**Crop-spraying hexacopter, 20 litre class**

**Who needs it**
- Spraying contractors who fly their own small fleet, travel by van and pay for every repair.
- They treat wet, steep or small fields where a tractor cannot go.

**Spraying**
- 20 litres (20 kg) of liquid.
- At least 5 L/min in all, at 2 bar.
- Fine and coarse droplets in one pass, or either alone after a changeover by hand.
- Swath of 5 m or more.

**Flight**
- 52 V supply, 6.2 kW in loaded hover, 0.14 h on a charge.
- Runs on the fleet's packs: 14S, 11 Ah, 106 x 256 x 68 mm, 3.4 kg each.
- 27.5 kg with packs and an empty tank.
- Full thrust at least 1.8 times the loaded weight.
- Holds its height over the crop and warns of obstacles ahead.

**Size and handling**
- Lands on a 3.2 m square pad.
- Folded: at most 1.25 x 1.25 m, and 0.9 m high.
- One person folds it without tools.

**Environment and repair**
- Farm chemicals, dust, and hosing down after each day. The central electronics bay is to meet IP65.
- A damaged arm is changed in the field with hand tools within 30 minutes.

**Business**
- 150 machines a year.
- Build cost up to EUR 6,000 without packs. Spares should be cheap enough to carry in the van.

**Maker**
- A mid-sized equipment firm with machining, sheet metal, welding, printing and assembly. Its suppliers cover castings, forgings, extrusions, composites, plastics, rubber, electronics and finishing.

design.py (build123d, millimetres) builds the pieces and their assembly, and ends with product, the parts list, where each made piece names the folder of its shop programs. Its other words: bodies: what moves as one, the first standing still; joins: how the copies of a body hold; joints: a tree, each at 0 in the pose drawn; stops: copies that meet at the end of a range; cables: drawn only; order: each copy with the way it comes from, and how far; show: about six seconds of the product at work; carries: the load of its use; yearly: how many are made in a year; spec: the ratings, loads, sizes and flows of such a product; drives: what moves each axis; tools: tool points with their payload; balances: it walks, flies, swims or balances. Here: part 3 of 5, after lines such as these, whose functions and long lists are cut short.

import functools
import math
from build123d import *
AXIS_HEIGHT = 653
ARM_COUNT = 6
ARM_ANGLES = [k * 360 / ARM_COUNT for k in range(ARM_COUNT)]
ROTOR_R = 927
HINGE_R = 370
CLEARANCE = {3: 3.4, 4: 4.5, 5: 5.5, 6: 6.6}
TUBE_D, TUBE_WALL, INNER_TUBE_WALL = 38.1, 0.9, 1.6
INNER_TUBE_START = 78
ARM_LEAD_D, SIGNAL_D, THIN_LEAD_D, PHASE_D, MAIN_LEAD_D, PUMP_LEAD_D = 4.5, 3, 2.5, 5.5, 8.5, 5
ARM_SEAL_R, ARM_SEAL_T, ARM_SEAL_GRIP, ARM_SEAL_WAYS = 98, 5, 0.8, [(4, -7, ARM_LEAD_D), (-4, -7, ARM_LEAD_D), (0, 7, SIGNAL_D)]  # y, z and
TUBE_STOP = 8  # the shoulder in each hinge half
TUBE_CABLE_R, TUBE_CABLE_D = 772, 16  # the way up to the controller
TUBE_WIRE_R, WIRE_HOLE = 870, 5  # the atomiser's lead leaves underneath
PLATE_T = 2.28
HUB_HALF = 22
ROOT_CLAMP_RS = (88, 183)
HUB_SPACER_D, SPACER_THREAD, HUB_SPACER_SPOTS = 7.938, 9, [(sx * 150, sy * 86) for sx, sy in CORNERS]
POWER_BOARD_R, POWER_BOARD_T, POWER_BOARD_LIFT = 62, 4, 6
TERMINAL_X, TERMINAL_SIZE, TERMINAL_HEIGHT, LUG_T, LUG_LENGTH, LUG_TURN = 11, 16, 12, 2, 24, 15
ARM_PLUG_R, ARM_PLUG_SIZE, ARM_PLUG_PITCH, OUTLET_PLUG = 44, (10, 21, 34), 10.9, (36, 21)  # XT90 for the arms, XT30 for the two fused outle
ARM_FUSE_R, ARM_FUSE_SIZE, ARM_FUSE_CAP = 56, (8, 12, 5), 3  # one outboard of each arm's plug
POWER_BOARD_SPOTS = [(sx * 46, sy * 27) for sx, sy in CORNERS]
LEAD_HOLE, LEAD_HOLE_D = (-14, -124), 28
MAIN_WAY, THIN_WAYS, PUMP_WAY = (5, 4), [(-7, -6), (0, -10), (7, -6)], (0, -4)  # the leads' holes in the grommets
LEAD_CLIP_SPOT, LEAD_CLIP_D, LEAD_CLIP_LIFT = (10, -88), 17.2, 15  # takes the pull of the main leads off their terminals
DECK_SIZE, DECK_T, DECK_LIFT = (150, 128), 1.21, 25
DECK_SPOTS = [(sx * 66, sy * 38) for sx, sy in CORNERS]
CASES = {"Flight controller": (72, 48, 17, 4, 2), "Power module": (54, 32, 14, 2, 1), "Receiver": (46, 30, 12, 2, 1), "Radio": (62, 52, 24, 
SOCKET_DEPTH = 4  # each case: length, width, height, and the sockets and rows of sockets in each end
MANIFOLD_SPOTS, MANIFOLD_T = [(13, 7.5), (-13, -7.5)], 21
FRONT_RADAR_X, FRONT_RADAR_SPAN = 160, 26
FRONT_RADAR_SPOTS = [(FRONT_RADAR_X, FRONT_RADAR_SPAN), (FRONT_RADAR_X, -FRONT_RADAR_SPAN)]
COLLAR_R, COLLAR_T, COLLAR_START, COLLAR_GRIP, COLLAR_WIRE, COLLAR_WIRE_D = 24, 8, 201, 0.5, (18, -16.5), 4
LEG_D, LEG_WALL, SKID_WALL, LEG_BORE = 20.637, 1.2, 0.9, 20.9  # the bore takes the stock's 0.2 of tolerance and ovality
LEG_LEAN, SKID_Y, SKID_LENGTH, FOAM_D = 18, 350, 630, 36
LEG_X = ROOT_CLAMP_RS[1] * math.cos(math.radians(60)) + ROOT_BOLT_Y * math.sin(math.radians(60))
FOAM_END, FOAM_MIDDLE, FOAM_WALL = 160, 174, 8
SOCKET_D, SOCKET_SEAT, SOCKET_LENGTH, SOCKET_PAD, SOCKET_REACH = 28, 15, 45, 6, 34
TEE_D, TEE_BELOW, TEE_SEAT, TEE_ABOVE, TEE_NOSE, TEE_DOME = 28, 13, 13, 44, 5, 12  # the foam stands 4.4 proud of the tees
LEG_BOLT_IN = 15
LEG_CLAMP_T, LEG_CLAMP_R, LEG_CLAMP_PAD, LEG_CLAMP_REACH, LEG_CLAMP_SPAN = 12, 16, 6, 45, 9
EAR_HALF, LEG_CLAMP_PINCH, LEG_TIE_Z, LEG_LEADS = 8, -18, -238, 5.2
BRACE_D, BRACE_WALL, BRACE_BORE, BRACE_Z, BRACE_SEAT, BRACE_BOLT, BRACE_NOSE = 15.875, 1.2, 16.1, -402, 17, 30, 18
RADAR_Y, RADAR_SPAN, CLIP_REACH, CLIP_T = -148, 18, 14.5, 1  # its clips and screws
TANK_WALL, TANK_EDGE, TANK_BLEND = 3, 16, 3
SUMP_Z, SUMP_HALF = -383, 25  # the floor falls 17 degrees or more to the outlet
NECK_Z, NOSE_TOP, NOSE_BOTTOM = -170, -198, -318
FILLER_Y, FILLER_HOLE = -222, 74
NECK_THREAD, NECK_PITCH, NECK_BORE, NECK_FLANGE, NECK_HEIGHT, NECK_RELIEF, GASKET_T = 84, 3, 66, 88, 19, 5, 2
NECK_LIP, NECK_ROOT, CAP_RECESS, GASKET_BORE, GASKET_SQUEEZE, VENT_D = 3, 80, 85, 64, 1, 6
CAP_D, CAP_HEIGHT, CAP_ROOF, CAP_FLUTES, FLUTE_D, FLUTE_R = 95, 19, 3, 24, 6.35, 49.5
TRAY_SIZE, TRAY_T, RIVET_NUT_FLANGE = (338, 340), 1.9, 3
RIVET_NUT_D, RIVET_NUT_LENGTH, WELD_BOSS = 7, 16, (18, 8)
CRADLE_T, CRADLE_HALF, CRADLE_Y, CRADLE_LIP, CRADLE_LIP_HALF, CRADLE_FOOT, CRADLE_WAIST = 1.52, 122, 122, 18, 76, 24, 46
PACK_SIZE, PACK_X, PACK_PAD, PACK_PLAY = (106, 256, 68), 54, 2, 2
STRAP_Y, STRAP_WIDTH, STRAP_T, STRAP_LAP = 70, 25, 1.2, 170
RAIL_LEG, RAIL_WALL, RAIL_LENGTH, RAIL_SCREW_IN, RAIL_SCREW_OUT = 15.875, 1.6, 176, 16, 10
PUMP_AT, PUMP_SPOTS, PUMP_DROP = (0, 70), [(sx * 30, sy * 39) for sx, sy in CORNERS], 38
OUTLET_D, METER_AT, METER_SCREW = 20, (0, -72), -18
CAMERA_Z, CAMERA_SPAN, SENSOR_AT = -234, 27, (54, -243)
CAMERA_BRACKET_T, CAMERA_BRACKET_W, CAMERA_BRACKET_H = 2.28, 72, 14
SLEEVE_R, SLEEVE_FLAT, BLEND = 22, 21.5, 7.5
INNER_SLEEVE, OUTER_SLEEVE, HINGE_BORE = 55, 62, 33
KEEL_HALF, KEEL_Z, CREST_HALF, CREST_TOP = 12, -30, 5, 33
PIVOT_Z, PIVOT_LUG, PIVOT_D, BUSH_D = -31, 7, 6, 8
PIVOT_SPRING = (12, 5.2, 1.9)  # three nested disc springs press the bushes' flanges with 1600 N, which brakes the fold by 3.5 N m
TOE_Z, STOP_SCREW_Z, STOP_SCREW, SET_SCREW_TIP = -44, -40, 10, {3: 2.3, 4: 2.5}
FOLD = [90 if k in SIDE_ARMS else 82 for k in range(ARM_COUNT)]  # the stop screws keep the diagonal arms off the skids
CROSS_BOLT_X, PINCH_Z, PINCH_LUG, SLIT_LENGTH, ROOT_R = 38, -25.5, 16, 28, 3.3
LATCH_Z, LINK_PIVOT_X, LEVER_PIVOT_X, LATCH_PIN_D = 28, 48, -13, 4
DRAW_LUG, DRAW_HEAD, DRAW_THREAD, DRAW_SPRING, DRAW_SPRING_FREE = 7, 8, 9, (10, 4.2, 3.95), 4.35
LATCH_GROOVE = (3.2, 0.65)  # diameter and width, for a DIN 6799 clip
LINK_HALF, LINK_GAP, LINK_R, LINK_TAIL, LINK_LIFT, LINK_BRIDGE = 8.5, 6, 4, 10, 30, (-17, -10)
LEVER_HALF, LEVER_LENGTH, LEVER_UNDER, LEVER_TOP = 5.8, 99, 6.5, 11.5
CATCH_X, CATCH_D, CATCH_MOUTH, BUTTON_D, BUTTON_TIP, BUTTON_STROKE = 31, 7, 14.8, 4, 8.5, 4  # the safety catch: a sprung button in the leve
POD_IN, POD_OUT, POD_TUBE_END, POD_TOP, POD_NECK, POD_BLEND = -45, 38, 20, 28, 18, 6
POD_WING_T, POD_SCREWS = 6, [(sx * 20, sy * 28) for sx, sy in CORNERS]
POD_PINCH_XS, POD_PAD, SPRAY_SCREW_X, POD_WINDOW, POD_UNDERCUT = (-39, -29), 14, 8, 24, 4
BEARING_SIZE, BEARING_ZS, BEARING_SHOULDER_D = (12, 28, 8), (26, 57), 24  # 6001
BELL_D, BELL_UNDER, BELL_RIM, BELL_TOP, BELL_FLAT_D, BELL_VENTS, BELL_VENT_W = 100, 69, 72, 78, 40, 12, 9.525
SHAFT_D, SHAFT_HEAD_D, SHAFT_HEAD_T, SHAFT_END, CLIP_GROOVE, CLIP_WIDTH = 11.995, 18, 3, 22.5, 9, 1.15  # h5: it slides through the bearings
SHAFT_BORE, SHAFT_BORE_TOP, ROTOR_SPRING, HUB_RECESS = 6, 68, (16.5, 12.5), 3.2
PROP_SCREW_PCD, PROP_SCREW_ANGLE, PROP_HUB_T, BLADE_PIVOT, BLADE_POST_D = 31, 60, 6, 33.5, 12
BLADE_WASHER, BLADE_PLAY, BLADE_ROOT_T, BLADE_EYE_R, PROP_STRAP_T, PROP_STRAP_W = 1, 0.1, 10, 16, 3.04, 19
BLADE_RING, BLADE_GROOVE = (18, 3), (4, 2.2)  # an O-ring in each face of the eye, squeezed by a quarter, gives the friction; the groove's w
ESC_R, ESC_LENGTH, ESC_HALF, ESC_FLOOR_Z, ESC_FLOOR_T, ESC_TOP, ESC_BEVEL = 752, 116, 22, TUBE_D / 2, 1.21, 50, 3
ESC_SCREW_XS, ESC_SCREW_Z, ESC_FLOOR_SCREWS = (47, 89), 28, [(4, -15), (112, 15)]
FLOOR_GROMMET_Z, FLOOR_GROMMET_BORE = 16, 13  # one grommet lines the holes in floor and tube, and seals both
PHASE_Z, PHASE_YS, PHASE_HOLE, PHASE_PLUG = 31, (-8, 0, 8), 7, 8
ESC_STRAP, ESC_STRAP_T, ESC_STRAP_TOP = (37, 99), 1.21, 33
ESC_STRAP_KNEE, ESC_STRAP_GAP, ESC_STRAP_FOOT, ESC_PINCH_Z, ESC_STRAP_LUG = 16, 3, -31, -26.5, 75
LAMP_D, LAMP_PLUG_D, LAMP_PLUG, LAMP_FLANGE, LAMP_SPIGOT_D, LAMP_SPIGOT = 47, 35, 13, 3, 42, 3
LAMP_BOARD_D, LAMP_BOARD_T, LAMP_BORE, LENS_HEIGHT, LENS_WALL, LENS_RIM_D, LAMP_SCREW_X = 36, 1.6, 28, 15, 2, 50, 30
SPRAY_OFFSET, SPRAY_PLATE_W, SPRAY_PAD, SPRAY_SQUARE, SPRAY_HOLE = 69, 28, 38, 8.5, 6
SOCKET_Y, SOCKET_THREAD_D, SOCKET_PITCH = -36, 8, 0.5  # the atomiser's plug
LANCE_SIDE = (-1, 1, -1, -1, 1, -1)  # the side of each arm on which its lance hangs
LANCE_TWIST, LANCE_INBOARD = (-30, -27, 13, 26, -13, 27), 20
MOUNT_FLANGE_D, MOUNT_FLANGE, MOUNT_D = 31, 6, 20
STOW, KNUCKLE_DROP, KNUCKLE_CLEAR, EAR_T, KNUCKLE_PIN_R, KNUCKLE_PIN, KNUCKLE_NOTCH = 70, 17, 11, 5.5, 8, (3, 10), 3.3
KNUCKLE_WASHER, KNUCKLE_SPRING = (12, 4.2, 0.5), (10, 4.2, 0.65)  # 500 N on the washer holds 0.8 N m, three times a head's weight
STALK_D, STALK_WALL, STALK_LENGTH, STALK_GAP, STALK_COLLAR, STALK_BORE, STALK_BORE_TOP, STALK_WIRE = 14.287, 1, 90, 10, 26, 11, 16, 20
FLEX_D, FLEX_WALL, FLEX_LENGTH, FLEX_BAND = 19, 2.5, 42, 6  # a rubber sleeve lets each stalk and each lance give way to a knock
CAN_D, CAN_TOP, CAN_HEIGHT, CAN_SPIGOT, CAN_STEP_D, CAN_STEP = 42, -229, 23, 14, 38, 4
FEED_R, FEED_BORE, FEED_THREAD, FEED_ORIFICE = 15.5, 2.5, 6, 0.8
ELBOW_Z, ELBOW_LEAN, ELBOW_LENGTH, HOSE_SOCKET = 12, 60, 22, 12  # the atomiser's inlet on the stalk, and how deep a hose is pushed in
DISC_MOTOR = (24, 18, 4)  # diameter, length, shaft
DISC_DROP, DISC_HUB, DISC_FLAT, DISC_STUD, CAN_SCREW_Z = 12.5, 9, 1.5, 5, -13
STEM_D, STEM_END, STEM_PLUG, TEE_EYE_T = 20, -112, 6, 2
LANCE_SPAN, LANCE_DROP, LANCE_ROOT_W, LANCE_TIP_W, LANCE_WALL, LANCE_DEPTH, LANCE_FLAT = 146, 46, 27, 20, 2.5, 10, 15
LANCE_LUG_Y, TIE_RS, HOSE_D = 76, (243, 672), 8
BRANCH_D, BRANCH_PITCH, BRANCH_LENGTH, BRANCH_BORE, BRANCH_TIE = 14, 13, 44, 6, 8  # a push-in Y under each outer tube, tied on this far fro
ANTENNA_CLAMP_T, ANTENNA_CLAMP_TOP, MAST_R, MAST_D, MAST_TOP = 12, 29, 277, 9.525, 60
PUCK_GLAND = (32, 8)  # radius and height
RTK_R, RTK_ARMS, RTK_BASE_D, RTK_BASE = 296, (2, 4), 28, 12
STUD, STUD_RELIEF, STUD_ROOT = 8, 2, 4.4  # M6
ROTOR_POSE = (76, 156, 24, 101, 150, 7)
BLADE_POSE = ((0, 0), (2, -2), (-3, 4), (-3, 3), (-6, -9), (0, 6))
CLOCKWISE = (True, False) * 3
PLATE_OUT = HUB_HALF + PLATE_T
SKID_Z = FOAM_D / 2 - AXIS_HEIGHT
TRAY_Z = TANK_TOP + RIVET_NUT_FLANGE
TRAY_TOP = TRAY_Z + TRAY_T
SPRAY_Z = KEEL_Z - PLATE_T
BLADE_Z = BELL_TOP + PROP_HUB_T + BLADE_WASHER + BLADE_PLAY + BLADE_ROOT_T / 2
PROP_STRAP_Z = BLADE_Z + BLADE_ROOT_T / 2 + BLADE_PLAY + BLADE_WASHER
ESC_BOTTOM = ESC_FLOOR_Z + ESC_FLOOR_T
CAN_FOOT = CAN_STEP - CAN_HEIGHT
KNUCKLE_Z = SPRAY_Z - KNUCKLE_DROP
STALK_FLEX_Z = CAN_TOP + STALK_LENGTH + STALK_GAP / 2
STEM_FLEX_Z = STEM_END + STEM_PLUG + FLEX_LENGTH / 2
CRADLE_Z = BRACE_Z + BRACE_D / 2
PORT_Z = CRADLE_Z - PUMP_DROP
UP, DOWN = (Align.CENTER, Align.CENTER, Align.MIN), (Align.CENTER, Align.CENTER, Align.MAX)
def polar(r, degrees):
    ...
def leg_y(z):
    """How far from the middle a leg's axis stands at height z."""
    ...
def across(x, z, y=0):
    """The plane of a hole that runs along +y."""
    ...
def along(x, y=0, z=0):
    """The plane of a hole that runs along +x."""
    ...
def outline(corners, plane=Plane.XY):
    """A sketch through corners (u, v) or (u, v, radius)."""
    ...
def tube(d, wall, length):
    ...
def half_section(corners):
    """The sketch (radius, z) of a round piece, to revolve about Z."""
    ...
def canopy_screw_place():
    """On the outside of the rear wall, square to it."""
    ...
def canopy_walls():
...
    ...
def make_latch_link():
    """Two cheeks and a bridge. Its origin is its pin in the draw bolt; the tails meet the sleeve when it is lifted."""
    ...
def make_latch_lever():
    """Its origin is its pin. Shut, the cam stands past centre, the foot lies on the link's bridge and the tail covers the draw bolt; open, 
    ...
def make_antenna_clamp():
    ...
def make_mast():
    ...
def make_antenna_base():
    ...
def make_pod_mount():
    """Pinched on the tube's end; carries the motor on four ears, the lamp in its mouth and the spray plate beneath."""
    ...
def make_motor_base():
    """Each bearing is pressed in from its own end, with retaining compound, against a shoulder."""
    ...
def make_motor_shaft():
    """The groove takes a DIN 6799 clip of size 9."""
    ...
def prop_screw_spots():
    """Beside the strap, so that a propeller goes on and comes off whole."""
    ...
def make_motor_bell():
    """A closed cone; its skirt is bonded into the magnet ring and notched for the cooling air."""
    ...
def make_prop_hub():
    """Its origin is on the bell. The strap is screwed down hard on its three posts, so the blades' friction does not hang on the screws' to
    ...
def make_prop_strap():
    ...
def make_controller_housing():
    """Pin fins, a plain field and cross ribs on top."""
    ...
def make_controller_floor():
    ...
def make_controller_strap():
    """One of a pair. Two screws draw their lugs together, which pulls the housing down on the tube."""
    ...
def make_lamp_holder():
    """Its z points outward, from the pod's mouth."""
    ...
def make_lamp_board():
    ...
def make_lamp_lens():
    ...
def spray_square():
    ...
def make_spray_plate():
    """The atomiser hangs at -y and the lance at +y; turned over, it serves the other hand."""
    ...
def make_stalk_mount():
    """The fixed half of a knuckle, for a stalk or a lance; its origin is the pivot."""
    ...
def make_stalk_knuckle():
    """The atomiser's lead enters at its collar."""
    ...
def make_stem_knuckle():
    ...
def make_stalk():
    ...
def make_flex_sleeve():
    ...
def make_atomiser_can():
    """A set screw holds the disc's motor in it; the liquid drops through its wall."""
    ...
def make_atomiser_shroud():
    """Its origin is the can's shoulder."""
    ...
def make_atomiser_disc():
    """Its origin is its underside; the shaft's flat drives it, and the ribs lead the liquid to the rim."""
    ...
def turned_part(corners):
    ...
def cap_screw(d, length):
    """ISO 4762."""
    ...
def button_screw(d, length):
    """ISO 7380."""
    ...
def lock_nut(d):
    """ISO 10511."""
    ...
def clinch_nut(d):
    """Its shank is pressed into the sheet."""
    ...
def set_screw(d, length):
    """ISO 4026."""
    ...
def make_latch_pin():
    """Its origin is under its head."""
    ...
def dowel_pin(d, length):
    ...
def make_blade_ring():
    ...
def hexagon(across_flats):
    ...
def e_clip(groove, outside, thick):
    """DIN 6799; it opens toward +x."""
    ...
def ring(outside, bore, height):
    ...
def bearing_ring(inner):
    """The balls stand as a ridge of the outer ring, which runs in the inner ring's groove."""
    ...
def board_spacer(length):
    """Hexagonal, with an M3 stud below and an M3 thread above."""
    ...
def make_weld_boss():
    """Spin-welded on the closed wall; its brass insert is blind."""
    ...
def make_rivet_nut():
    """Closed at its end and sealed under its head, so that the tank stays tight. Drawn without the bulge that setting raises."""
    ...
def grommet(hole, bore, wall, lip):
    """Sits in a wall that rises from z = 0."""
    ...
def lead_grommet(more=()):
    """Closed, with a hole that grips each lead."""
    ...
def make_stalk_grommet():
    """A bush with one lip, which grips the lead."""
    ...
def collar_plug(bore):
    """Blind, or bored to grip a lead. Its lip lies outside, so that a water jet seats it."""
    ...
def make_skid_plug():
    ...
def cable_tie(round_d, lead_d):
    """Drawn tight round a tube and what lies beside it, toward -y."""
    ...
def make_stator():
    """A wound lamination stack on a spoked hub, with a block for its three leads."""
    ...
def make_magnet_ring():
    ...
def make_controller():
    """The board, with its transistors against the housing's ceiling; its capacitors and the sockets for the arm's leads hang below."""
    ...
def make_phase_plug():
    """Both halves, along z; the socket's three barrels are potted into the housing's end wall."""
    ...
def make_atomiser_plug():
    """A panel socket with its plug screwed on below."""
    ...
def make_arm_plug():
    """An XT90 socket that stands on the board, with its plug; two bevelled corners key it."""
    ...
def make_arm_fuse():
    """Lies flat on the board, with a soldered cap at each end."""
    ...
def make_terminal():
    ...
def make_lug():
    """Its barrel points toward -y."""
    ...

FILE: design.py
def make_latch_catch():
    """The sleeve of the button, along z; its spring is not drawn."""
    r, inside = CATCH_D / 2, BUTTON_D / 2 + 0.75
    return turned_part([(0, -LEVER_HALF), (r, -LEVER_HALF), (r, LEVER_HALF), (BUTTON_D / 2 + 0.05, LEVER_HALF), (BUTTON_D / 2 + 0.05, 2), (inside, 2), (inside, 1 - BUTTON_STROKE), (0, 1 - BUTTON_STROKE)])


def make_latch_button():
    r = BUTTON_D / 2
    return turned_part([(0, 1), (r + 0.7, 1), (r + 0.7, 2), (r, 2), (r, BUTTON_TIP, r - 0.1), (0, BUTTON_TIP)])


def make_disc_motor():
    d, length, shaft = DISC_MOTOR
    return turned_part([(shaft / 2 + 0.05, 0), (d / 2, 0), (d / 2, length), (0, length), (0, length - 2), (d / 2 - 2.9, length - 2), (d / 2 - 2.9, 3), (shaft / 2 + 0.05, 3)])


def make_disc_shaft():
    """With a collar, a flat and an M3 stud for the disc."""
    (d, length, shaft), collar = DISC_MOTOR, DISC_HUB - DISC_DROP
    with BuildPart() as rotor:
        revolve(half_section([(0, -DISC_DROP - DISC_STUD), (1.5, -DISC_DROP - DISC_STUD), (1.5, 1 - DISC_DROP), (shaft / 2, 1 - DISC_DROP), (shaft / 2, collar), (4, collar), (4, collar + 2),
                              (shaft / 2, collar + 2), (shaft / 2, 3.05), (d / 2 - 3, 3.05), (d / 2 - 3, length - 2.05), (0, length - 2.05)]), Axis.Z)
        with Locations((DISC_FLAT + 0.01, 0, collar)):
            Box(shaft, shaft, DISC_HUB, align=(Align.MIN, Align.CENTER, Align.MAX), mode=Mode.SUBTRACT)
    return rotor.part


def make_feed_barb():
    """Its orifice gives each atomiser as much as one nozzle takes."""
    with BuildPart() as barb:
        extrude(hexagon(7), 4)
        Cylinder(2.5, 4.5, align=DOWN)
        Cylinder(2.2, 14, align=UP)
        Hole(FEED_ORIFICE / 2)
    return barb.part


def make_stalk_clip():
    """A clip that carries an anti-drip valve beside the sleeve, so that the tank cannot siphon out; two bought parts drawn as one."""
    with BuildPart() as clip:
        add(sleeve_band())
        with Locations((-FEED_R, 0, 0)):
            Cylinder(4.5, 16, align=UP)
            Box(FEED_R - FLEX_D / 2 - 0.3, 4, FLEX_BAND, align=(Align.MIN, Align.CENTER, Align.MIN))
            with Locations(Pos(0, 0, ELBOW_Z) * Rot(0, -ELBOW_LEAN, 0)):
                Cylinder(4.4, ELBOW_LENGTH, align=UP)
                with Locations((0, 0, ELBOW_LENGTH - HOSE_SOCKET)):
                    Cylinder(6, HOSE_SOCKET, align=UP)
                    Cylinder(HOSE_D / 2, HOSE_SOCKET, align=UP, mode=Mode.SUBTRACT)
                Cylinder(2, ELBOW_LENGTH, align=UP, mode=Mode.SUBTRACT)
            Cylinder(2.1, 13, align=UP, mode=Mode.SUBTRACT)
    return clip.part


def sleeve_band():
    return tube(FLEX_D + 1.6, 1, FLEX_BAND)


def make_hose_branch():
    """A push-in Y along +x from its inlet: one outlet feeds the lance and the other the atomiser. Its collets are drawn as part of it."""
    middle = BRANCH_LENGTH / 2
    ports = [along(0), *[along(BRANCH_LENGTH, side * BRANCH_PITCH / 2).reverse() for side in (-1, 1)]]
    with BuildPart() as branch:
        for d, chamber, mode in ((BRANCH_D, BRANCH_BORE + 4, Mode.ADD), (BRANCH_BORE, BRANCH_BORE, Mode.SUBTRACT)):
            with BuildSketch(along(middle)):
                SlotCenterToCenter(BRANCH_PITCH, d)
            extrude(amount=chamber / 2, both=True, mode=mode)
            with Locations(*ports):
                Cylinder(d / 2, middle, align=UP, mode=mode)
        with Locations(*ports):
            Cylinder(HOSE_D / 2, HOSE_SOCKET, align=UP, mode=Mode.SUBTRACT)
    return branch.part

def make_lance_tee():
    """A push-in fitting on an eye: the inlet above, and a nozzle's outlet at each side."""
    with BuildPart() as tee:
        with BuildSketch():
            with Locations((-9, 0)):
                SlotCenterToCenter(18, STEM_D)
            Circle(CLEARANCE[6] / 2, mode=Mode.SUBTRACT)
        extrude(amount=TEE_EYE_T)
        with Locations((-19, 0, 8.5)):
            for r, mode in ((7, Mode.ADD), (3, Mode.SUBTRACT)):
                Cylinder(r, 36, rotation=(90, 0, 0), mode=mode)
                Cylinder(r - 0.4, 20, align=UP, mode=mode)
    return tee.part


def make_nozzle_body():
    """With strainer and anti-drip valve; its stem passes up through the lance."""
    with BuildPart() as body:
        revolve(half_section([(0, -36), (8, -36), (8, -30), (9, -30), (9, -10), (7, -10), (7, 0), (5, 0), (5, 10), (0, 10)]), Axis.Z)
        with Locations(across(0, -20)):
            Cylinder(6, 12, align=UP)
            with Locations((0, 0, 10)):
                Cylinder(9.5, 12, align=UP)
        Hole(2.5)
    return body.part


def make_nozzle_elbow():
    with BuildPart() as elbow:
        Cylinder(7.5, 18, align=UP)
        with Locations(Pos(0, 0, 11) * Rot(72, 0, 0)):
            Cylinder(6, 18, align=UP)
            Cylinder(2.4, 18, align=UP, mode=Mode.SUBTRACT)
        Cylinder(5, 9, align=UP, mode=Mode.SUBTRACT)
        Cylinder(2.5, 14, align=UP, mode=Mode.SUBTRACT)
    return elbow.part


def make_nozzle_cap():
    """A winged cap with an air-induction flat fan tip, whose air inlets are not drawn; the slit sets the fan along the lance, where it passes beside the atomiser."""
    with BuildPart() as cap:
        revolve(half_section([(0.4, -9), (4, -9), (4, -6), (9, -6), (12, -3), (12, 6), (8, 6), (8, 0), (0.4, 0)]), Axis.Z)
        with GridLocations(26, 1, 2, 1):
            Box(6, 4, 11)
        with Locations((0, 0, -9)):
            Box(1, 10, 3, mode=Mode.SUBTRACT)
    return cap.part


def make_pump():
    """Along x, with its head toward -x and its foot on z = 0."""
    with BuildPart() as pump:
        with BuildSketch():
            RectangleRounded(76, 95, 6)
            with Locations(*PUMP_SPOTS):
                Circle(CLEARANCE[4] / 2, mode=Mode.SUBTRACT)
        extrude(amount=-4)
        Box(60, 30, 16, align=DOWN)
        with Locations(along(-45, 0, -PUMP_DROP)):
            Cylinder(30, 100, align=UP)
            Box(62, 62, 40, align=DOWN)
            with Locations((0, 0, -20)):
                Cylinder(8, 95, rotation=(0, 90, 0))
            add(pump_rotor(0.05), mode=Mode.SUBTRACT)
        with Locations(across(-65, -PUMP_DROP)):
            Hole(4)
    return pump.part


def pump_rotor(play):
    return revolve(half_section([(0, -12 - play), (4 + play, -12 - play), (4 + play, 20 - play), (16 + play, 20 - play), (16 + play, 70 + play), (4 + play, 70 + play), (4 + play, 100), (0, 100)]), Axis.Z, mode=Mode.PRIVATE)


def make_pump_shaft():
    with BuildPart() as shaft:
        add(pump_rotor(0))
    return shaft.part


def make_outlet_filter():
    """A welded-in outlet with a filter bowl; a probe in its head tells when the sump runs dry."""
    port = PORT_Z - SUMP_Z
    with BuildPart() as bowl:
        with Locations(across(0, -24)):
            Cylinder(5, 26, align=DOWN)
        revolve(half_section([(0, port - 15), (15, port - 15, 4), (17, -12), (17, 0), (OUTLET_D / 2, 0), (OUTLET_D / 2, TANK_WALL), (0, TANK_WALL)]), Axis.Z)
        with Locations(along(0, 0, port)):
            Cylinder(7, 29, align=UP)
            Cylinder(4.5, 29, align=UP, mode=Mode.SUBTRACT)
        revolve(half_section([(0, TANK_WALL), (7, TANK_WALL), (7, -8), (13, -12), (12, port - 11), (0, port - 11)]), Axis.Z, mode=Mode.SUBTRACT)
    return bowl.part


def make_flow_meter():
    with BuildPart() as meter:
        Cylinder(12, PUMP_DROP + 10, align=DOWN)
        with Locations((0, -13, 0)):
            Box(14, 24, 4, align=DOWN)
        with Locations((0, METER_SCREW, 0)):
            Hole(CLEARANCE[4] / 2)
        with Locations(along(0, 0, -PUMP_DROP)):
            Cylinder(7, 50)
            Hole(4.5)
    return meter.part


def make_manifold():
    """One inlet and six outlets, under the bottom plate."""
    with BuildPart() as manifold:
        Cylinder(28, MANIFOLD_T, align=DOWN)
        for r, mode in ((6.5, Mode.ADD), (2.5, Mode.SUBTRACT)):
            with Locations((0, 0, -13)):
                for angle in (0, 60, 120):
                    with Locations(Rot(0, 0, angle)):
                        Cylinder(r, 76, rotation=(0, 90, 0), mode=mode)
                Cylinder(r + 1, 42, rotation=(-90, 0, 0), align=UP, mode=mode)
        with Locations(*MANIFOLD_SPOTS):
            Hole(CLEARANCE[3] / 2)
    return manifold.part


def make_strainer():
    r = NECK_BORE / 2
    return turned_part([(0, -60), (r - 6, -60), (r - 0.5, 0), (r + 1.8, 0), (r + 1.8, 2), (r - 1.5, 2), (r - 1.5, 0), (r - 7, -59), (0, -59)])


def make_vent():
    r = VENT_D / 2
    return turned_part([(1.8, -CAP_ROOF - 2), (r - 0.5, -CAP_ROOF - 2), (r + 0.6, -CAP_ROOF), (r, -CAP_ROOF), (r, 0), (4.5, 0), (4, 1.5), (1.8, 1.5)])


def make_pack():
    """A cased pack, with a grid of grooves and a charge gauge on its ends; its round edges lead it in between the rails."""
    with BuildPart() as pack:
        Box(*PACK_SIZE, align=UP)
        fillet(pack.edges(), 5)
        with Locations(*[(0, side * PACK_SIZE[1] / 2, z) for side in (1, -1) for z in (26, 46)]):
            Box(PACK_SIZE[0] - 16, 6, 6, mode=Mode.SUBTRACT)
        with Locations((0, 0, PACK_SIZE[2] / 2)), GridLocations(60, PACK_SIZE[1], 2, 2):
            Box(3, 3, PACK_SIZE[2] - 12, mode=Mode.SUBTRACT)
        with Locations((0, 0, 57)), GridLocations(9, PACK_SIZE[1], 4, 2):
            Box(4, 2, 4, mode=Mode.SUBTRACT)
    return pack.part


def make_pack_strap():
    """Drawn tight through its buckle and folded back on itself."""
    half, top = PACK_X + PACK_SIZE[0] / 2, TRAY_T + PACK_PAD + PACK_SIZE[2]
    with BuildPart() as strap:
        for grow, mode in ((STRAP_T, Mode.ADD), (0, Mode.SUBTRACT)):
            extrude(outline([(-half - grow, -grow), (half + grow, -grow), (half + grow, top + grow, 5 + grow), (-half - grow, top + grow, 5 + grow)], Plane.XZ), STRAP_WIDTH / 2, both=True, mode=mode)
        with Locations((0, 0, top + STRAP_T)):
            Box(STRAP_LAP, STRAP_WIDTH, STRAP_T, align=UP)
        with Locations((STRAP_LAP / 2, 0, top + STRAP_T / 2)):
            Box(14, STRAP_WIDTH + 7, 4, align=UP)
    return strap.part


def make_main_plug():
    """Both halves of the anti-spark plug, along z."""
    with BuildPart() as plug:
        for z, size in ((-36, (22, 12)), (-18, (30, 17)), (18, (30, 17)), (36, (22, 12))):
            with BuildSketch(Plane.XY.offset(z)):
                RectangleRounded(*size, 4)
        loft(ruled=True)
    return plug.part


def make_balance_plug():
    with BuildPart() as plug:
        Box(20, 10, 38)
        chamfer(plug.edges().filter_by(Axis.Y).group_by(Axis.Z)[-1], 6)
    return plug.part


def make_front_radar():
    """Looks ahead from under the canopy; the first arm's hose passes between its feet."""
    with BuildPart() as radar:
        with GridLocations(1, 2 * FRONT_RADAR_SPAN, 1, 2):
            Cylinder(6, 30, align=DOWN)
            Hole(1.5, 9)
        with Locations((17, 0, -26)):
            Box(48, 2 * FRONT_RADAR_SPAN + 14, 22, align=DOWN)
    return radar.part


def module_sockets(width, height, count, rows):
    """The middles (y, z) of the sockets in one end of a case."""
    return [((i - (count - 1) / 2) * width / (count + 0.5), height * (row + 0.5) / rows) for row in range(rows) for i in range(count)]


def module(length, width, height, count, rows):
    """An electronics case with keyed sockets in each end."""
    with BuildPart() as case:
        with BuildSketch():
            RectangleRounded(length, width, 3)
        extrude(amount=height)
        with Locations(*[(end * length / 2, y, z) for end in (1, -1) for y, z in module_sockets(width, height, count, rows)]):
            Box(2 * SOCKET_DEPTH, 8, 5, mode=Mode.SUBTRACT)
    return case.part


def make_radio():
    """With a fan in its lid."""
    with BuildPart() as radio:
        add(module(*CASES["Radio"]))
        with Locations((0, 0, CASES["Radio"][2])), PolarLocations(12, 7):
            Box(11, 5, 8, mode=Mode.SUBTRACT)
    return radio.part


def make_radar():
    """Hangs under the left brace."""
    with BuildPart() as radar:
        with BuildSketch():
            with Locations((10, 0)):
                RectangleRounded(92, 56, 6)
        extrude(amount=-24)
        with Locations((CLIP_REACH, 0)), GridLocations(1, 2 * RADAR_SPAN, 1, 2):
            Hole(2, 12)
    return radar.part


def p_clip(d, screw):
    """A band whose two ends lie on z = 0."""
    r = d / 2
    with BuildPart() as clip:
        Box(CLIP_REACH + 5.5, 12, 2 * CLIP_T, align=(Align.MIN, Align.CENTER, Align.MIN))
        with Locations(across(0, r + CLIP_T)):
            Cylinder(r + CLIP_T, 12)
            Hole(r)
        with Locations((CLIP_REACH, 0)):
            Hole(CLEARANCE[screw] / 2)
    return clip.part


def make_camera():
    """A gimbal camera: its base is screwed to the bracket, its ball looks down and out."""
    with BuildPart() as camera:
        with BuildSketch():
            RectangleRounded(40, 24, 6)
        extrude(amount=18)
        with Locations((0, -3, 17)):
            Sphere(14)
            with Locations(Rot(25, 0, 0) * Pos(0, 0, 10)):
                Cylinder(8, 7, align=UP)
        with GridLocations(18, 1, 2, 1):
            Cylinder(1.5, 6, align=UP, mode=Mode.SUBTRACT)
    return camera.part


def make_level_sensor():
    """Lies against the wall, and tells when half the load is gone."""
    return turned_part([(0, 0), (13, 0), (13, 19, 2), (0, 19)])


def make_satellite_puck():
    """Its lead leaves by a gland that faces the hub."""
    case = turned_part([(3, 0), (8, 0), (27, 5), (27, 13, 5), (0, 15), (0, STUD + 1), (3, STUD + 1)])
    with BuildPart() as puck:
        add(case)
        with Locations(along(-PUCK_GLAND[0], 0, PUCK_GLAND[1])):
            Cylinder(3, 12, align=UP)
    return puck.part


def make_position_antenna():
    return turned_part([(3, 0), (11, 0), (10, 37, 2), (0, 37), (0, STUD + 1), (3, STUD + 1)])


# ---------------------------------------------------------------- places
HUB = Pos(0, 0, AXIS_HEIGHT)
ARMS = [HUB * Rot(0, 0, a) for a in ARM_ANGLES]
HINGES = [arm * Pos(HINGE_R, 0, 0) for arm in ARMS]
PODS = [arm * Pos(ROTOR_R, 0, 0) for arm in ARMS]
ESCS = [arm * Pos(ESC_R, 0, 0) for arm in ARMS]
LAMPS = [pod * along(POD_OUT).location for pod in PODS]
ROTORS = [HUB * Pos(*polar(ROTOR_R, a), 0) * Rot(0, 0, pose) for a, pose in zip(ARM_ANGLES, ROTOR_POSE)]
PIVOTS = [rotor * Rot(0, 0, a) * Pos(BLADE_PIVOT, 0, 0) for rotor in ROTORS for a in (0, 180)]
BLADES = [pivot * Pos(0, 0, BLADE_Z) * Rot(0, 0, BLADE_POSE[i // 2][i % 2]) for i, pivot in enumerate(PIVOTS)]
STALKS = [pod * Pos(0, -side * SPRAY_OFFSET, 0) for pod, side in zip(PODS, LANCE_SIDE)]
CANS = [stalk * Pos(0, 0, CAN_TOP) for stalk in STALKS]
STEMS = [pod * Pos(-LANCE_INBOARD, side * SPRAY_OFFSET, 0) for pod, side in zip(PODS, LANCE_SIDE)]
STALK_SLEEVES, STEM_SLEEVES = ([place * Pos(0, 0, z - FLEX_LENGTH / 2) for place in places] for places, z in ((STALKS, STALK_FLEX_Z), (STEMS, STEM_FLEX_Z)))
ELBOWS = [sleeve * Pos(-FEED_R, 0, ELBOW_Z) * Rot(0, -ELBOW_LEAN, 0) * Pos(0, 0, ELBOW_LENGTH) for sleeve in STALK_SLEEVES]
BRANCHES = [arm * Pos(TIE_RS[1] - BRANCH_TIE, 0, -(TUBE_D + BRANCH_D) / 2) for arm in ARMS]
KNUCKLES = [place * Pos(0, 0, KNUCKLE_Z) for pair in zip(STALKS, STEMS) for place in pair]
KNUCKLE_FACE = KNUCKLE_WASHER[2] / 2 + EAR_T
ATOMISER_PLUGS = [pod * Pos(0, side * SOCKET_Y, SPRAY_Z) for pod, side in zip(PODS, LANCE_SIDE)]
TOP_BAND = Pos(0, 0, FLEX_LENGTH - FLEX_BAND)
LANCES = [stem * Pos(0, 0, STEM_END - TEE_EYE_T) * Rot(0, 0, twist) for stem, twist in zip(STEMS, LANCE_TWIST)]
NOZZLES = [lance * Rot(0, 0, a) * Pos(0, LANCE_SPAN, -LANCE_DROP) for lance in LANCES for a in (0, 180)]
ANTENNA_ARMS = (3, *RTK_ARMS)
ANTENNAS = [ARMS[k] * Pos(r, 0, 0) for k, r in zip(ANTENNA_ARMS, (MAST_R, RTK_R, RTK_R))]
COLLAR_MOUTHS = [arm * along(COLLAR_START + COLLAR_T, *COLLAR_WIRE).location for arm in ARMS]
PLUGGED_ARMS = [k for k in range(ARM_COUNT) if k not in ANTENNA_ARMS]
SIDES = [HUB * Rot(0, 0, a) for a in (0, 180)]
CANOPY_WALLS = [HUB * wall for wall in canopy_walls()]
LEAN, FLIP = Rot(-LEG_LEAN, 0, 0), Rot(180, 0, 0)
TO_PLUS_Y, TO_MINUS_Y = Rot(-90, 0, 0), Rot(90, 0, 0)


def on_legs(z):
    """Level places on the four legs at height z: front left, front right, rear right, rear left."""
    return [side * Pos(x, -leg_y(z), z) for side in SIDES for x in (-LEG_X, LEG_X)]


SOCKETS = [place * LEAN for place in on_legs(-PLATE_OUT)]
TEES = [place * LEAN for place in on_legs(SKID_Z)]
SKIDS = [side * Pos(0, -SKID_Y, SKID_Z) * LEAN for side in SIDES]
LEG_CLAMPS = on_legs(TRAY_TOP)
BRACE_TEES = [place * TO_PLUS_Y for place in on_legs(BRACE_Z)]
BRACES = [HUB * Pos(x, 0, BRACE_Z) for x in (-LEG_X, LEG_X)]
RADAR = BRACES[0] * Pos(0, RADAR_Y, -BRACE_D / 2 - CLIP_T)
LEG_BOLTS = [place * Pos(0, 0, -SOCKET_SEAT - LEG_BOLT_IN) for place in SOCKETS] + [tee * Pos(0, 0, z) for z in (TEE_SEAT + LEG_BOLT_IN, 0) for tee in TEES]
LEG_BOLTS += [tee * Pos(0, 0, BRACE_BOLT) * FLIP for tee in BRACE_TEES] + [tee * Rot(0, 0, a) for tee, a in zip(BRACE_TEES, (-90, 90) * 2)]
LEG_TIES = [place * LEAN * Rot(0, 0, a) for place, a in zip(on_legs(LEG_TIE_Z), (90, -90))]
LEAD_CLIPS = [side * Pos(LEAD_CLIP_SPOT[0] - CLIP_REACH, LEAD_CLIP_SPOT[1], LEAD_CLIP_LIFT - HUB_HALF) for side in SIDES]
GROMMETS = [side * Pos(*LEAD_HOLE, -PLATE_OUT) for side in SIDES]
CLINCH_NUTS = {  # each on the far side of its sheet from its screw
    "Bottom plate": [HUB * Pos(*spot, -PLATE_OUT) * FLIP for spot in (*POWER_BOARD_SPOTS, *both_sides(LEAD_CLIP_SPOT))] + [HUB * Pos(*spot, -HUB_HALF) for spot in MANIFOLD_SPOTS],
    "Top plate": [HUB * Pos(*spot, HUB_HALF) * FLIP for spot in DECK_SPOTS], "Tray": [HUB * Pos(*spot, TRAY_Z) * FLIP for spot in rail_screw_spots()]}
CROSS_BOLTS = [hinge * Pos(x, 0, 0) for hinge in HINGES for x in (-CROSS_BOLT_X, CROSS_BOLT_X)]
LATCH_PINS = [hinge * across(x, LATCH_Z).location for hinge in HINGES for x in (LINK_PIVOT_X, LEVER_PIVOT_X)]
CATCHES = [hinge * across(LEVER_PIVOT_X + CATCH_X, LATCH_Z).location for hinge in HINGES]
STRAP_PINCHES = [esc * Pos(x, 0, ESC_PINCH_Z) for esc in ESCS for x in ESC_SCREW_XS]
PINCHES = (PINCH_LUG / 2 - INNER_SLEEVE + HINGE_R, OUTER_SLEEVE - PINCH_LUG / 2 + HINGE_R, *[ROTOR_R + x for x in POD_PINCH_XS])
NECK = HUB * Pos(0, FILLER_Y, NECK_Z)
CAP = NECK * Pos(0, 0, NECK_HEIGHT + GASKET_T + CAP_ROOF - CAP_HEIGHT)
CRADLE = HUB * Pos(0, 0, CRADLE_Z)
PUMP, METER = CRADLE * Pos(*PUMP_AT), CRADLE * Pos(*METER_AT)
CAMERA_BRACKET = HUB * on_nose(0, CAMERA_Z) * Pos(0, 0, WELD_BOSS[1])
DECK_TOP = PLATE_OUT + DECK_LIFT + DECK_T
MODULES = {"Flight controller": HUB * Pos(0, 0, DECK_TOP), "Power module": HUB * Pos(0, -44, DECK_TOP), "Receiver": HUB * Pos(0, 44, DECK_TOP),
           "Radio": HUB * Pos(-128, 0, PLATE_OUT) * Rot(0, 0, 90), "Bus hub": HUB * Pos(130, 0, PLATE_OUT) * Rot(0, 0, 90)}
POWER_BOARD_TOP = POWER_BOARD_LIFT + POWER_BOARD_T - HUB_HALF
TERMINALS = [HUB * Pos(x, 0, POWER_BOARD_TOP) for x in (-TERMINAL_X, TERMINAL_X)]
LUGS = [side * Pos(end * TERMINAL_X, 0, POWER_BOARD_TOP + TERMINAL_HEIGHT + i * LUG_T) * Rot(0, 0, -end * LUG_TURN) for i, side in enumerate(SIDES) for end in (-1, 1)]
MAIN_PLUGS = [side * Pos(-156, -235, -144) * Rot(0, 99, 0) * Rot(0, 0, 90) for side in SIDES]  # one for each pack
BALANCE_PLUGS = [side * Pos(-152, -235, -193) * Rot(0, -20, 0) for side in SIDES]
FRONT_RADAR = HUB * Pos(FRONT_RADAR_X, 0, -PLATE_OUT)

if __name__ == "__main__":
    root_clamp, blade, left_blade, pack = make_root_clamp(), make_blade(), make_left_blade(), make_pack()
    end_sleeve, blade_washer = make_end_sleeve(), ring(25, BLADE_POST_D + 0.2, BLADE_WASHER)

    def copies(piece, places):
        return [place * piece for place in places]

    assembly = Compound(children=[
        HUB * Pos(0, 0, -PLATE_OUT) * make_bottom_plate(),  # Bottom plate-1
        HUB * Pos(0, 0, HUB_HALF) * make_top_plate(),  # Top plate-1
        *copies(clinch_nut(3), sum(CLINCH_NUTS.values(), [])),  # Clinch nut
        HUB * make_canopy(),  # Canopy-1
        HUB * Pos(0, 0, -PLATE_OUT) * make_canopy_seal(),  # Canopy seal-1
        *copies(make_canopy_bracket(), CANOPY_WALLS),  # Canopy bracket
        *copies(button_screw(3, 6), [wall * canopy_screw_place() for wall in CANOPY_WALLS]),  # Canopy screw
        *copies(button_screw(3, 6), [HUB * Pos(*spot, -PLATE_OUT) * FLIP for spot in bracket_screw_spots()]),  # Bracket screw
        *copies(root_clamp, [arm * Pos(r, 0, 0) * half for half in (FLIP, Pos()) for arm in ARMS for r in ROOT_CLAMP_RS]),  # Root clamp
        *copies(cap_screw(4, 55), [HUB * Pos(*spot, PLATE_OUT) for spot in root_bolt_spots()]),  # Root bolt
        *copies(lock_nut(4), [HUB * Pos(*spot, -PLATE_OUT) * FLIP for spot in root_bolt_spots() if not takes_socket(spot)]),  # Root nut
        *copies(cap_screw(4, 55), [HUB * Pos(*spot, PLATE_OUT) for spot in key_bolt_spots()]),  # Key bolt
        *copies(lock_nut(4), [HUB * Pos(*spot, -PLATE_OUT) * FLIP for spot in key_bolt_spots()]),  # Key nut
        *copies(make_hub_spacer(), [HUB * Pos(*spot, 0) for spot in HUB_SPACER_SPOTS]),  # Hub spacer
        *copies(button_screw(3, 8), [HUB * Pos(*spot, 0) * end * Pos(0, 0, PLATE_OUT) for end in (FLIP, Pos()) for spot in HUB_SPACER_SPOTS]),  # Spacer screw
        GROMMETS[0] * lead_grommet(),  # Grommet-1
        GROMMETS[1] * lead_grommet([(PUMP_WAY, PUMP_LEAD_D)]),  # Rear grommet-1
        *copies(make_arm_collar(), [arm * along(COLLAR_START).location for arm in ARMS]),  # Arm collar
        *copies(collar_plug(THIN_LEAD_D), [COLLAR_MOUTHS[k] for k in ANTENNA_ARMS]),  # Collar grommet
        *copies(collar_plug(0), [COLLAR_MOUTHS[k] for k in PLUGGED_ARMS]),  # Collar plug
        *copies(make_arm_seal(), [arm * along(ARM_SEAL_R).location for arm in ARMS]),  # Arm seal
        HUB * Pos(0, 0, POWER_BOARD_TOP - POWER_BOARD_T) * make_power_board(),  # Power board-1
        *copies(board_spacer(POWER_BOARD_LIFT), [HUB * Pos(*spot, -HUB_HALF) for spot in POWER_BOARD_SPOTS]),  # Board spacer
        *copies(button_screw(3, 8), [HUB * Pos(*spot, POWER_BOARD_TOP) for spot in POWER_BOARD_SPOTS]),  # Board screw
        *copies(make_terminal(), TERMINALS),  # Terminal
        *copies(make_lug(), LUGS),  # Cable lug
        *copies(button_screw(8, 12), [place * Pos(0, 0, TERMINAL_HEIGHT + 2 * LUG_T) for place in TERMINALS]),  # Terminal screw
        *copies(make_arm_plug(), [arm * Pos(ARM_PLUG_R, 0, POWER_BOARD_TOP) for arm in ARMS]),  # Arm plug
        *copies(make_arm_fuse(), [arm * Pos(ARM_FUSE_R, 0, POWER_BOARD_TOP) for arm in ARMS]),  # Arm fuse
        HUB * Pos(0, 0, PLATE_OUT + DECK_LIFT) * make_deck(),  # Deck-1
        *copies(board_spacer(DECK_LIFT), [HUB * Pos(*spot, PLATE_OUT) for spot in DECK_SPOTS]),  # Deck spacer
        *copies(board_spacer(LEAD_CLIP_LIFT), [side * Pos(*LEAD_CLIP_SPOT, -HUB_HALF) for side in SIDES]),  # Long spacer
        *copies(button_screw(3, 6), [HUB * Pos(*spot, DECK_TOP) for spot in DECK_SPOTS]),  # Deck screw
        *copies(p_clip(LEAD_CLIP_D, 3), LEAD_CLIPS),  # Lead clip
        *copies(button_screw(3, 6), [clip * Pos(CLIP_REACH, 0, 2 * CLIP_T) for clip in LEAD_CLIPS]),  # Lead clip screw
        MODULES["Flight controller"] * module(*CASES["Flight controller"]),  # Flight controller-1
        MODULES["Power module"] * module(*CASES["Power module"]),  # Power module-1
        MODULES["Receiver"] * module(*CASES["Receiver"]),  # Receiver-1
        MODULES["Radio"] * make_radio(),  # Radio-1
        MODULES["Bus hub"] * module(*CASES["Bus hub"]),  # Bus hub-1
        HUB * Pos(0, 0, -PLATE_OUT) * make_manifold(),  # Manifold-1
        *copies(cap_screw(3, 25), [HUB * Pos(*spot, -PLATE_OUT - MANIFOLD_T) * FLIP for spot in MANIFOLD_SPOTS]),  # Manifold screw
        *copies(make_leg_socket(), SOCKETS),  # Leg socket
        *copies(button_screw(4, 8), [HUB * Pos(*spot, -HUB_HALF) for spot in socket_screw_spots()]),  # Socket screw
        *copies(make_leg(), [tee * Pos(0, 0, TEE_SEAT) for tee in TEES]),  # Leg
        *copies(make_skid_tee(), TEES),  # Skid tee
        *copies(button_screw(4, 35), [place * TO_MINUS_Y * Pos(0, 0, TEE_D / 2) for place in LEG_BOLTS]),  # Leg bolt
        *copies(lock_nut(4), [place * TO_PLUS_Y * Pos(0, 0, TEE_D / 2) for place in LEG_BOLTS]),  # Leg nut
        *copies(make_skid(), SKIDS),  # Skid
        *copies(end_sleeve, [skid * Rot(0, a, 0) * Pos(0, 0, SKID_LENGTH / 2 - FOAM_END) for skid in SKIDS for a in (-90, 90)]),  # End sleeve
        *copies(make_middle_sleeve(), [skid * along(-FOAM_MIDDLE / 2).location for skid in SKIDS]),  # Middle sleeve
        *copies(make_skid_plug(), [skid * Rot(0, a, 0) * Pos(0, 0, SKID_LENGTH / 2) for skid in SKIDS for a in (-90, 90)]),  # Skid plug
        *copies(make_leg_clamp(), LEG_CLAMPS),  # Leg clamp
        *copies(cap_screw(4, 16), [clamp * along(EAR_HALF, LEG_CLAMP_PINCH, LEG_CLAMP_T / 2).location for clamp in LEG_CLAMPS]),  # Leg pinch screw
        *copies(button_screw(5, 20), [HUB * Pos(*spot, TRAY_TOP + LEG_CLAMP_PAD) for spot in tray_screw_spots()]),  # Tank screw
        HUB * make_tank(),  # Tank-1
        *copies(make_rivet_nut(), [HUB * place for place in tank_nut_places()]),  # Rivet nut
        NECK * make_filler_neck(),  # Filler neck-1
        NECK * Pos(0, 0, NECK_HEIGHT - 2) * make_strainer(),  # Strainer-1
        NECK * Pos(0, 0, NECK_HEIGHT - GASKET_SQUEEZE) * make_cap_gasket(),  # Cap gasket-1
        CAP * make_filler_cap(),  # Filler cap-1
        CAP * Pos(0, 0, CAP_HEIGHT) * make_vent(),  # Vent-1
        HUB * Pos(0, 0, TRAY_Z) * make_tray(),  # Tray-1
        HUB * Pos(0, 0, TRAY_TOP) * make_pack_pad(),  # Pack pad-1
        *copies(make_pack_rail(), [HUB * Pos(0, 0, TRAY_TOP) * place for place in rail_places()[:2]]),  # Pack rail
        HUB * Pos(0, 0, TRAY_TOP) * rail_places()[2] * make_pack_stop(),  # Pack stop-1
        *copies(button_screw(3, 6), [HUB * Pos(*spot, TRAY_TOP + RAIL_WALL) for spot in rail_screw_spots()]),  # Rail screw
        HUB * Pos(-PACK_X, 0, TRAY_TOP + PACK_PAD) * pack,  # Rear pack-1
        HUB * Pos(PACK_X, 0, TRAY_TOP + PACK_PAD) * pack,  # Front pack-1
        *copies(make_pack_strap(), [side * Pos(0, STRAP_Y, TRAY_Z) for side in SIDES]),  # Pack strap
        *copies(make_main_plug(), MAIN_PLUGS),  # Main plug
        *copies(make_balance_plug(), BALANCE_PLUGS),  # Balance plug
        FRONT_RADAR * make_front_radar(),  # Front radar-1
        *copies(button_screw(3, 8), [HUB * Pos(*spot, -HUB_HALF) for spot in FRONT_RADAR_SPOTS]),  # Front radar screw
        CRADLE * make_cradle(),  # Cradle-1
        *copies(clinch_nut(4), [CRADLE * Pos(*spot, CRADLE_T) for spot in cradle_nut_spots()]),  # Cradle nut
        *copies(button_screw(4, 20), [CRADLE * Pos(*spot, -BRACE_D) * FLIP for spot in cradle_nut_spots()[:4]]),  # Cradle bolt
        PUMP * make_pump(),  # Pump-1
        PUMP * along(-45, 0, -PUMP_DROP).location * make_pump_shaft(),  # Pump shaft-1
        *copies(cap_screw(4, 8), [CRADLE * Pos(*spot, -4) * FLIP for spot in cradle_nut_spots()[4:]]),  # Pump screw
        METER * make_flow_meter(),  # Flow meter-1
        HUB * Pos(0, 0, SUMP_Z) * make_outlet_filter(),  # Outlet filter-1
        *copies(make_weld_boss(), [CAMERA_BRACKET * Pos(x, 0, -WELD_BOSS[1]) for x in (CAMERA_SPAN, -CAMERA_SPAN)]),  # Weld boss
        CAMERA_BRACKET * make_camera_bracket(),  # Camera bracket-1
        *copies(button_screw(5, 8), [CAMERA_BRACKET * Pos(x, 0, CAMERA_BRACKET_T) for x in (CAMERA_SPAN, -CAMERA_SPAN)]),  # Camera bracket screw
        CAMERA_BRACKET * Pos(0, -20, CAMERA_BRACKET_T) * make_camera(),  # Camera-1
        *copies(button_screw(3, 6), [CAMERA_BRACKET * Pos(x, -20, 0) * FLIP for x in (9, -9)]),  # Camera screw
        HUB * on_nose(*SENSOR_AT) * make_level_sensor(),  # Level sensor-1
        *copies(make_brace_tee(), BRACE_TEES),  # Brace tee
        *copies(make_brace(), BRACES),  # Brace
        *copies(cable_tie(LEG_D, LEG_LEADS), LEG_TIES),  # Leg tie
        RADAR * make_radar(),  # Radar-1
        *copies(p_clip(BRACE_D, 4), [RADAR * Pos(0, y, 0) for y in (RADAR_SPAN, -RADAR_SPAN)]),  # Radar clip

        *copies(button_screw(4, 10), [RADAR * Pos(CLIP_REACH, y, 2 * CLIP_T) for y in (RADAR_SPAN, -RADAR_SPAN)]),  # Radar screw
        *copies(make_antenna_clamp(), ANTENNAS),  # Antenna clamp
        *copies(cap_screw(4, 16), [place * across(0, PINCH_Z, EAR_HALF).location for place in ANTENNAS]),  # Antenna pinch screw
        ANTENNAS[0] * Pos(0, 0, ANTENNA_CLAMP_TOP) * make_mast(),  # Mast-1
        ANTENNAS[0] * Pos(0, 0, MAST_TOP) * make_satellite_puck(),  # Satellite puck-1
        *copies(make_antenna_base(), [place * Pos(0, 0, ANTENNA_CLAMP_TOP) for place in ANTENNAS[1:]]),  # Antenna base
        *copies(make_position_antenna(), [place * Pos(0, 0, ANTENNA_CLAMP_TOP + RTK_BASE) for place in ANTENNAS[1:]]),  # Position antenna
        *copies(make_inner_tube(), [arm * Pos(INNER_TUBE_START, 0, 0) for arm in ARMS]),  # Inner tube
        *copies(make_inner_hinge(), HINGES),  # Inner hinge
        *copies(make_outer_hinge(), HINGES),  # Outer hinge
        *copies(make_hinge_bush(), [hinge * Pos(0, 0, PIVOT_Z) * way for hinge in HINGES for way in (TO_PLUS_Y, TO_MINUS_Y)]),  # Hinge bush
        *copies(make_hinge_pin(), [hinge * across(0, PIVOT_Z).location for hinge in HINGES]),  # Hinge pin
        *copies(ring(*PIVOT_SPRING), [hinge * Pos(0, -KEEL_HALF, PIVOT_Z) * TO_MINUS_Y for hinge in HINGES]),  # Hinge spring
        *copies(lock_nut(5), [hinge * Pos(0, -KEEL_HALF - PIVOT_SPRING[2], PIVOT_Z) * TO_MINUS_Y for hinge in HINGES]),  # Hinge nut
        *copies(set_screw(4, STOP_SCREW), [hinge * along(stop_screw_tip(fold) + STOP_SCREW, 0, STOP_SCREW_Z).location for hinge, fold in zip(HINGES, FOLD)]),  # Stop screw
        *copies(make_draw_bolt(), [hinge * along(LINK_PIVOT_X, 0, LATCH_Z).location for hinge in HINGES]),  # Draw bolt
        *copies(ring(*DRAW_SPRING), [hinge * along(OUTER_SLEEVE, 0, LATCH_Z).location for hinge in HINGES]),  # Draw spring
        *copies(lock_nut(4), [hinge * along(OUTER_SLEEVE + DRAW_SPRING[2], 0, LATCH_Z).location for hinge in HINGES]),  # Draw nut
        *copies(make_latch_link(), [hinge * Pos(LINK_PIVOT_X, 0, LATCH_Z) for hinge in HINGES]),  # Latch link
        *copies(make_latch_lever(), [hinge * Pos(LEVER_PIVOT_X, 0, LATCH_Z) for hinge in HINGES]),  # Latch lever
        *copies(make_latch_catch(), CATCHES),  # Latch catch
        *copies(make_latch_button(), CATCHES),  # Latch button
        *copies(make_latch_pin(), [place * Pos(0, 0, -LINK_HALF) for place in LATCH_PINS]),  # Latch pin
        *copies(e_clip(LATCH_GROOVE[0], 7, 0.6), [place * Pos(0, 0, LINK_HALF + 0.15) * Rot(0, 0, 90) for place in LATCH_PINS]),  # Latch clip
        *copies(cap_screw(4, 50), [place * TO_MINUS_Y * Pos(0, 0, SLEEVE_FLAT) for place in CROSS_BOLTS]),  # Cross bolt
        *copies(lock_nut(4), [place * TO_PLUS_Y * Pos(0, 0, SLEEVE_FLAT) for place in CROSS_BOLTS]),  # Cross nut
        *copies(cap_screw(4, 20), [arm * across(r, PINCH_Z, KEEL_HALF).location for arm in ARMS for r in PINCHES]),  # Pinch screw
        *copies(make_outer_tube(), [hinge * Pos(TUBE_STOP, 0, 0) for hinge in HINGES]),  # Outer tube
        *copies(grommet(WIRE_HOLE, 3.2, TUBE_WALL + 0.2, 1), [arm * Pos(TUBE_WIRE_R, 0, -TUBE_D / 2) for arm in ARMS]),  # Tube grommet
        *copies(cable_tie(TUBE_D, HOSE_D + 0.2), [arm * along(TIE_RS[0]).location for arm in ARMS]),  # Cable tie
        *copies(make_hose_branch(), BRANCHES),  # Hose branch
        *copies(cable_tie(TUBE_D, BRANCH_D), [arm * along(TIE_RS[1]).location for arm in ARMS]),  # Branch tie
        *copies(make_controller_housing(), ESCS),  # Controller housing
        *copies(make_controller(), ESCS),  # Controller
        *copies(make_controller_floor(), [esc * Pos(0, 0, ESC_FLOOR_Z) for esc in ESCS]),  # Controller floor
        *copies(button_screw(3, 6), [esc * Pos(*spot, ESC_FLOOR_Z) * FLIP for esc in ESCS for spot in ESC_FLOOR_SCREWS]),  # Floor screw
        *copies(grommet(TUBE_CABLE_D, FLOOR_GROMMET_BORE, ESC_BOTTOM - FLOOR_GROMMET_Z, 1.2), [arm * Pos(TUBE_CABLE_R, 0, FLOOR_GROMMET_Z) for arm in ARMS]),  # Floor grommet
        *copies(make_phase_plug(), [esc * along(ESC_LENGTH, 0, PHASE_Z).location for esc in ESCS]),  # Phase plug
        *copies(make_controller_strap(), [esc * half for esc in ESCS for half in (Pos(), Pos(sum(ESC_STRAP), 0, 0) * Rot(0, 0, 180))]),  # Controller strap
        *copies(button_screw(3, 12), [place * TO_PLUS_Y * Pos(0, 0, ESC_STRAP_GAP / 2 + ESC_STRAP_T) for place in STRAP_PINCHES]),  # Strap bolt
        *copies(lock_nut(3), [place * TO_MINUS_Y * Pos(0, 0, ESC_STRAP_GAP / 2 + ESC_STRAP_T) for place in STRAP_PINCHES]),  # Strap nut
        *copies(button_screw(3, 6), [esc * Pos(x, 0, ESC_SCREW_Z) * way * Pos(0, 0, ESC_HALF + ESC_STRAP_T) for esc in ESCS for way in (TO_PLUS_Y, TO_MINUS_Y) for x in ESC_SCREW_XS]),  # Strap screw
        *copies(make_pod_mount(), PODS),  # Pod mount
        *copies(make_motor_base(), PODS),  # Motor base
        *copies(cap_screw(4, 12), [pod * Pos(*spot, POD_TOP - POD_WING_T) * FLIP for pod in PODS for spot in POD_SCREWS]),  # Motor screw
        *copies(make_stator(), PODS),  # Motor stator
        *copies(bearing_ring(False), [pod * Pos(0, 0, z) for pod in PODS for z in BEARING_ZS]),  # Bearing outer ring
        *copies(bearing_ring(True), [pod * Pos(0, 0, z) for pod in PODS for z in BEARING_ZS]),  # Bearing inner ring
        *copies(ring(*ROTOR_SPRING, BELL_UNDER - BEARING_ZS[1] - BEARING_SIZE[2]), [rotor * Pos(0, 0, BEARING_ZS[1] + BEARING_SIZE[2]) for rotor in ROTORS]),  # Rotor spring
        *copies(make_motor_shaft(), ROTORS),  # Motor shaft
        *copies(e_clip(CLIP_GROOVE, 18.5, 1.1), [rotor * Pos(0, 0, BEARING_ZS[0] - 1.1) for rotor in ROTORS]),  # Shaft clip
        *copies(make_magnet_ring(), ROTORS),  # Motor rotor
        *copies(make_motor_bell(), ROTORS),  # Motor bell
        *copies(make_prop_hub(), [rotor * Pos(0, 0, BELL_TOP) for rotor in ROTORS]),  # Propeller hub
        *copies(cap_screw(4, 14), [rotor * Pos(*spot, BELL_TOP + PROP_HUB_T) for rotor in ROTORS for spot in prop_screw_spots()]),  # Hub screw
        *copies(blade_washer, [pivot * Pos(0, 0, z) for pivot in PIVOTS for z in (BELL_TOP + PROP_HUB_T, PROP_STRAP_Z - BLADE_WASHER)]),  # Blade washer
        *copies(make_blade_ring(), [place * Pos(0, 0, side * (BLADE_ROOT_T + BLADE_PLAY - BLADE_GROOVE[1]) / 2) for place in BLADES for side in (-1, 1)]),  # Blade ring
        *copies(left_blade, [place for i, place in enumerate(BLADES) if CLOCKWISE[i // 2]]),  # Clockwise blade
        *copies(blade, [place for i, place in enumerate(BLADES) if not CLOCKWISE[i // 2]]),  # Anticlockwise blade
        *copies(make_prop_strap(), [rotor * Pos(0, 0, PROP_STRAP_Z) for rotor in ROTORS]),  # Propeller strap
        *copies(button_screw(6, 16), [pivot * Pos(0, 0, PROP_STRAP_Z + PROP_STRAP_T) for pivot in PIVOTS]),  # Blade screw
        *copies(make_lamp_holder(), LAMPS),  # Lamp holder
        *copies(make_lamp_board(), [lamp * Pos(0, 0, LAMP_FLANGE + LAMP_SPIGOT) for lamp in LAMPS]),  # Lamp board
        *copies(make_lamp_lens(), [lamp * Pos(0, 0, LAMP_FLANGE) for lamp in LAMPS]),  # Lamp lens
        *copies(button_screw(3, 8), [pod * Pos(LAMP_SCREW_X, 0, 0) * way * Pos(0, 0, SLEEVE_FLAT) for pod in PODS for way in (TO_PLUS_Y, TO_MINUS_Y)]),  # Lamp screw
        *copies(make_spray_plate(), [pod * Pos(0, 0, SPRAY_Z + PLATE_T / 2) * Rot(90 - 90 * side, 0, 0) for pod, side in zip(PODS, LANCE_SIDE)]),  # Spray plate
        *copies(button_screw(4, 16), [pod * Pos(x, 0, SPRAY_Z) * FLIP for pod in PODS for x in (SPRAY_SCREW_X, -SPRAY_SCREW_X)]),  # Plate screw
        *copies(button_screw(3, 8), [place * Pos(*spot, KEEL_Z) for pair in zip(STALKS, STEMS) for place in pair for spot in spray_square()]),  # Spray screw
        *copies(make_atomiser_plug(), ATOMISER_PLUGS),  # Atomiser plug
        *copies(make_stalk_grommet(), [place * along(MOUNT_D / 2, 0, -STALK_WIRE).location for place in KNUCKLES[::2]]),  # Stalk grommet
        *copies(make_stalk_mount(), KNUCKLES),  # Stalk mount
        *copies(dowel_pin(*KNUCKLE_PIN), [place * across(0, KNUCKLE_PIN_R, -KNUCKLE_PIN[1] / 2).location for place in KNUCKLES]),  # Knuckle pin
        *copies(ring(*KNUCKLE_WASHER), [place * across(0, 0, -KNUCKLE_WASHER[2] / 2).location for place in KNUCKLES]),  # Knuckle washer
        *copies(button_screw(4, 20), [place * across(0, 0, KNUCKLE_FACE).location for place in KNUCKLES]),  # Knuckle screw
        *copies(ring(*KNUCKLE_SPRING), [place * TO_MINUS_Y * Pos(0, 0, KNUCKLE_FACE) for place in KNUCKLES]),  # Knuckle spring
        *copies(lock_nut(4), [place * TO_MINUS_Y * Pos(0, 0, KNUCKLE_FACE + KNUCKLE_SPRING[2]) for place in KNUCKLES]),  # Knuckle nut
        *copies(make_stalk_knuckle(), KNUCKLES[::2]),  # Stalk knuckle
        *copies(make_stem_knuckle(), KNUCKLES[1::2]),  # Stem knuckle
        *copies(make_stalk(), CANS),  # Stalk
        *copies(make_flex_sleeve(), [sleeve for pair in zip(STALK_SLEEVES, STEM_SLEEVES) for sleeve in pair]),  # Flex sleeve
        *copies(sleeve_band(), [band for a, b in zip(STALK_SLEEVES, STEM_SLEEVES) for band in (a * TOP_BAND, b * TOP_BAND, b)]),  # Sleeve band
        *copies(make_stalk_clip(), STALK_SLEEVES),  # Stalk clip
        *copies(make_atomiser_can(), CANS),  # Atomiser can
        *copies(make_feed_barb(), [can * Pos(-FEED_R, 0, 0) for can in CANS]),  # Feed barb
        *copies(make_disc_motor(), [can * Pos(0, 0, -CAN_HEIGHT) for can in CANS]),  # Disc motor
        *copies(make_disc_shaft(), [can * Pos(0, 0, -CAN_HEIGHT) for can in CANS]),  # Disc shaft
        *copies(make_atomiser_shroud(), [can * Pos(0, 0, CAN_FOOT) for can in CANS]),  # Atomiser shroud
        *copies(make_atomiser_disc(), [can * Pos(0, 0, -CAN_HEIGHT - DISC_DROP) for can in CANS]),  # Atomiser disc
        *copies(lock_nut(3), [can * Pos(0, 0, -CAN_HEIGHT - DISC_DROP) * FLIP for can in CANS]),  # Disc nut
        *copies(set_screw(3, 8), [can * along(DISC_MOTOR[0] / 2 + 8, 0, CAN_SCREW_Z).location for can in CANS]),  # Can screw
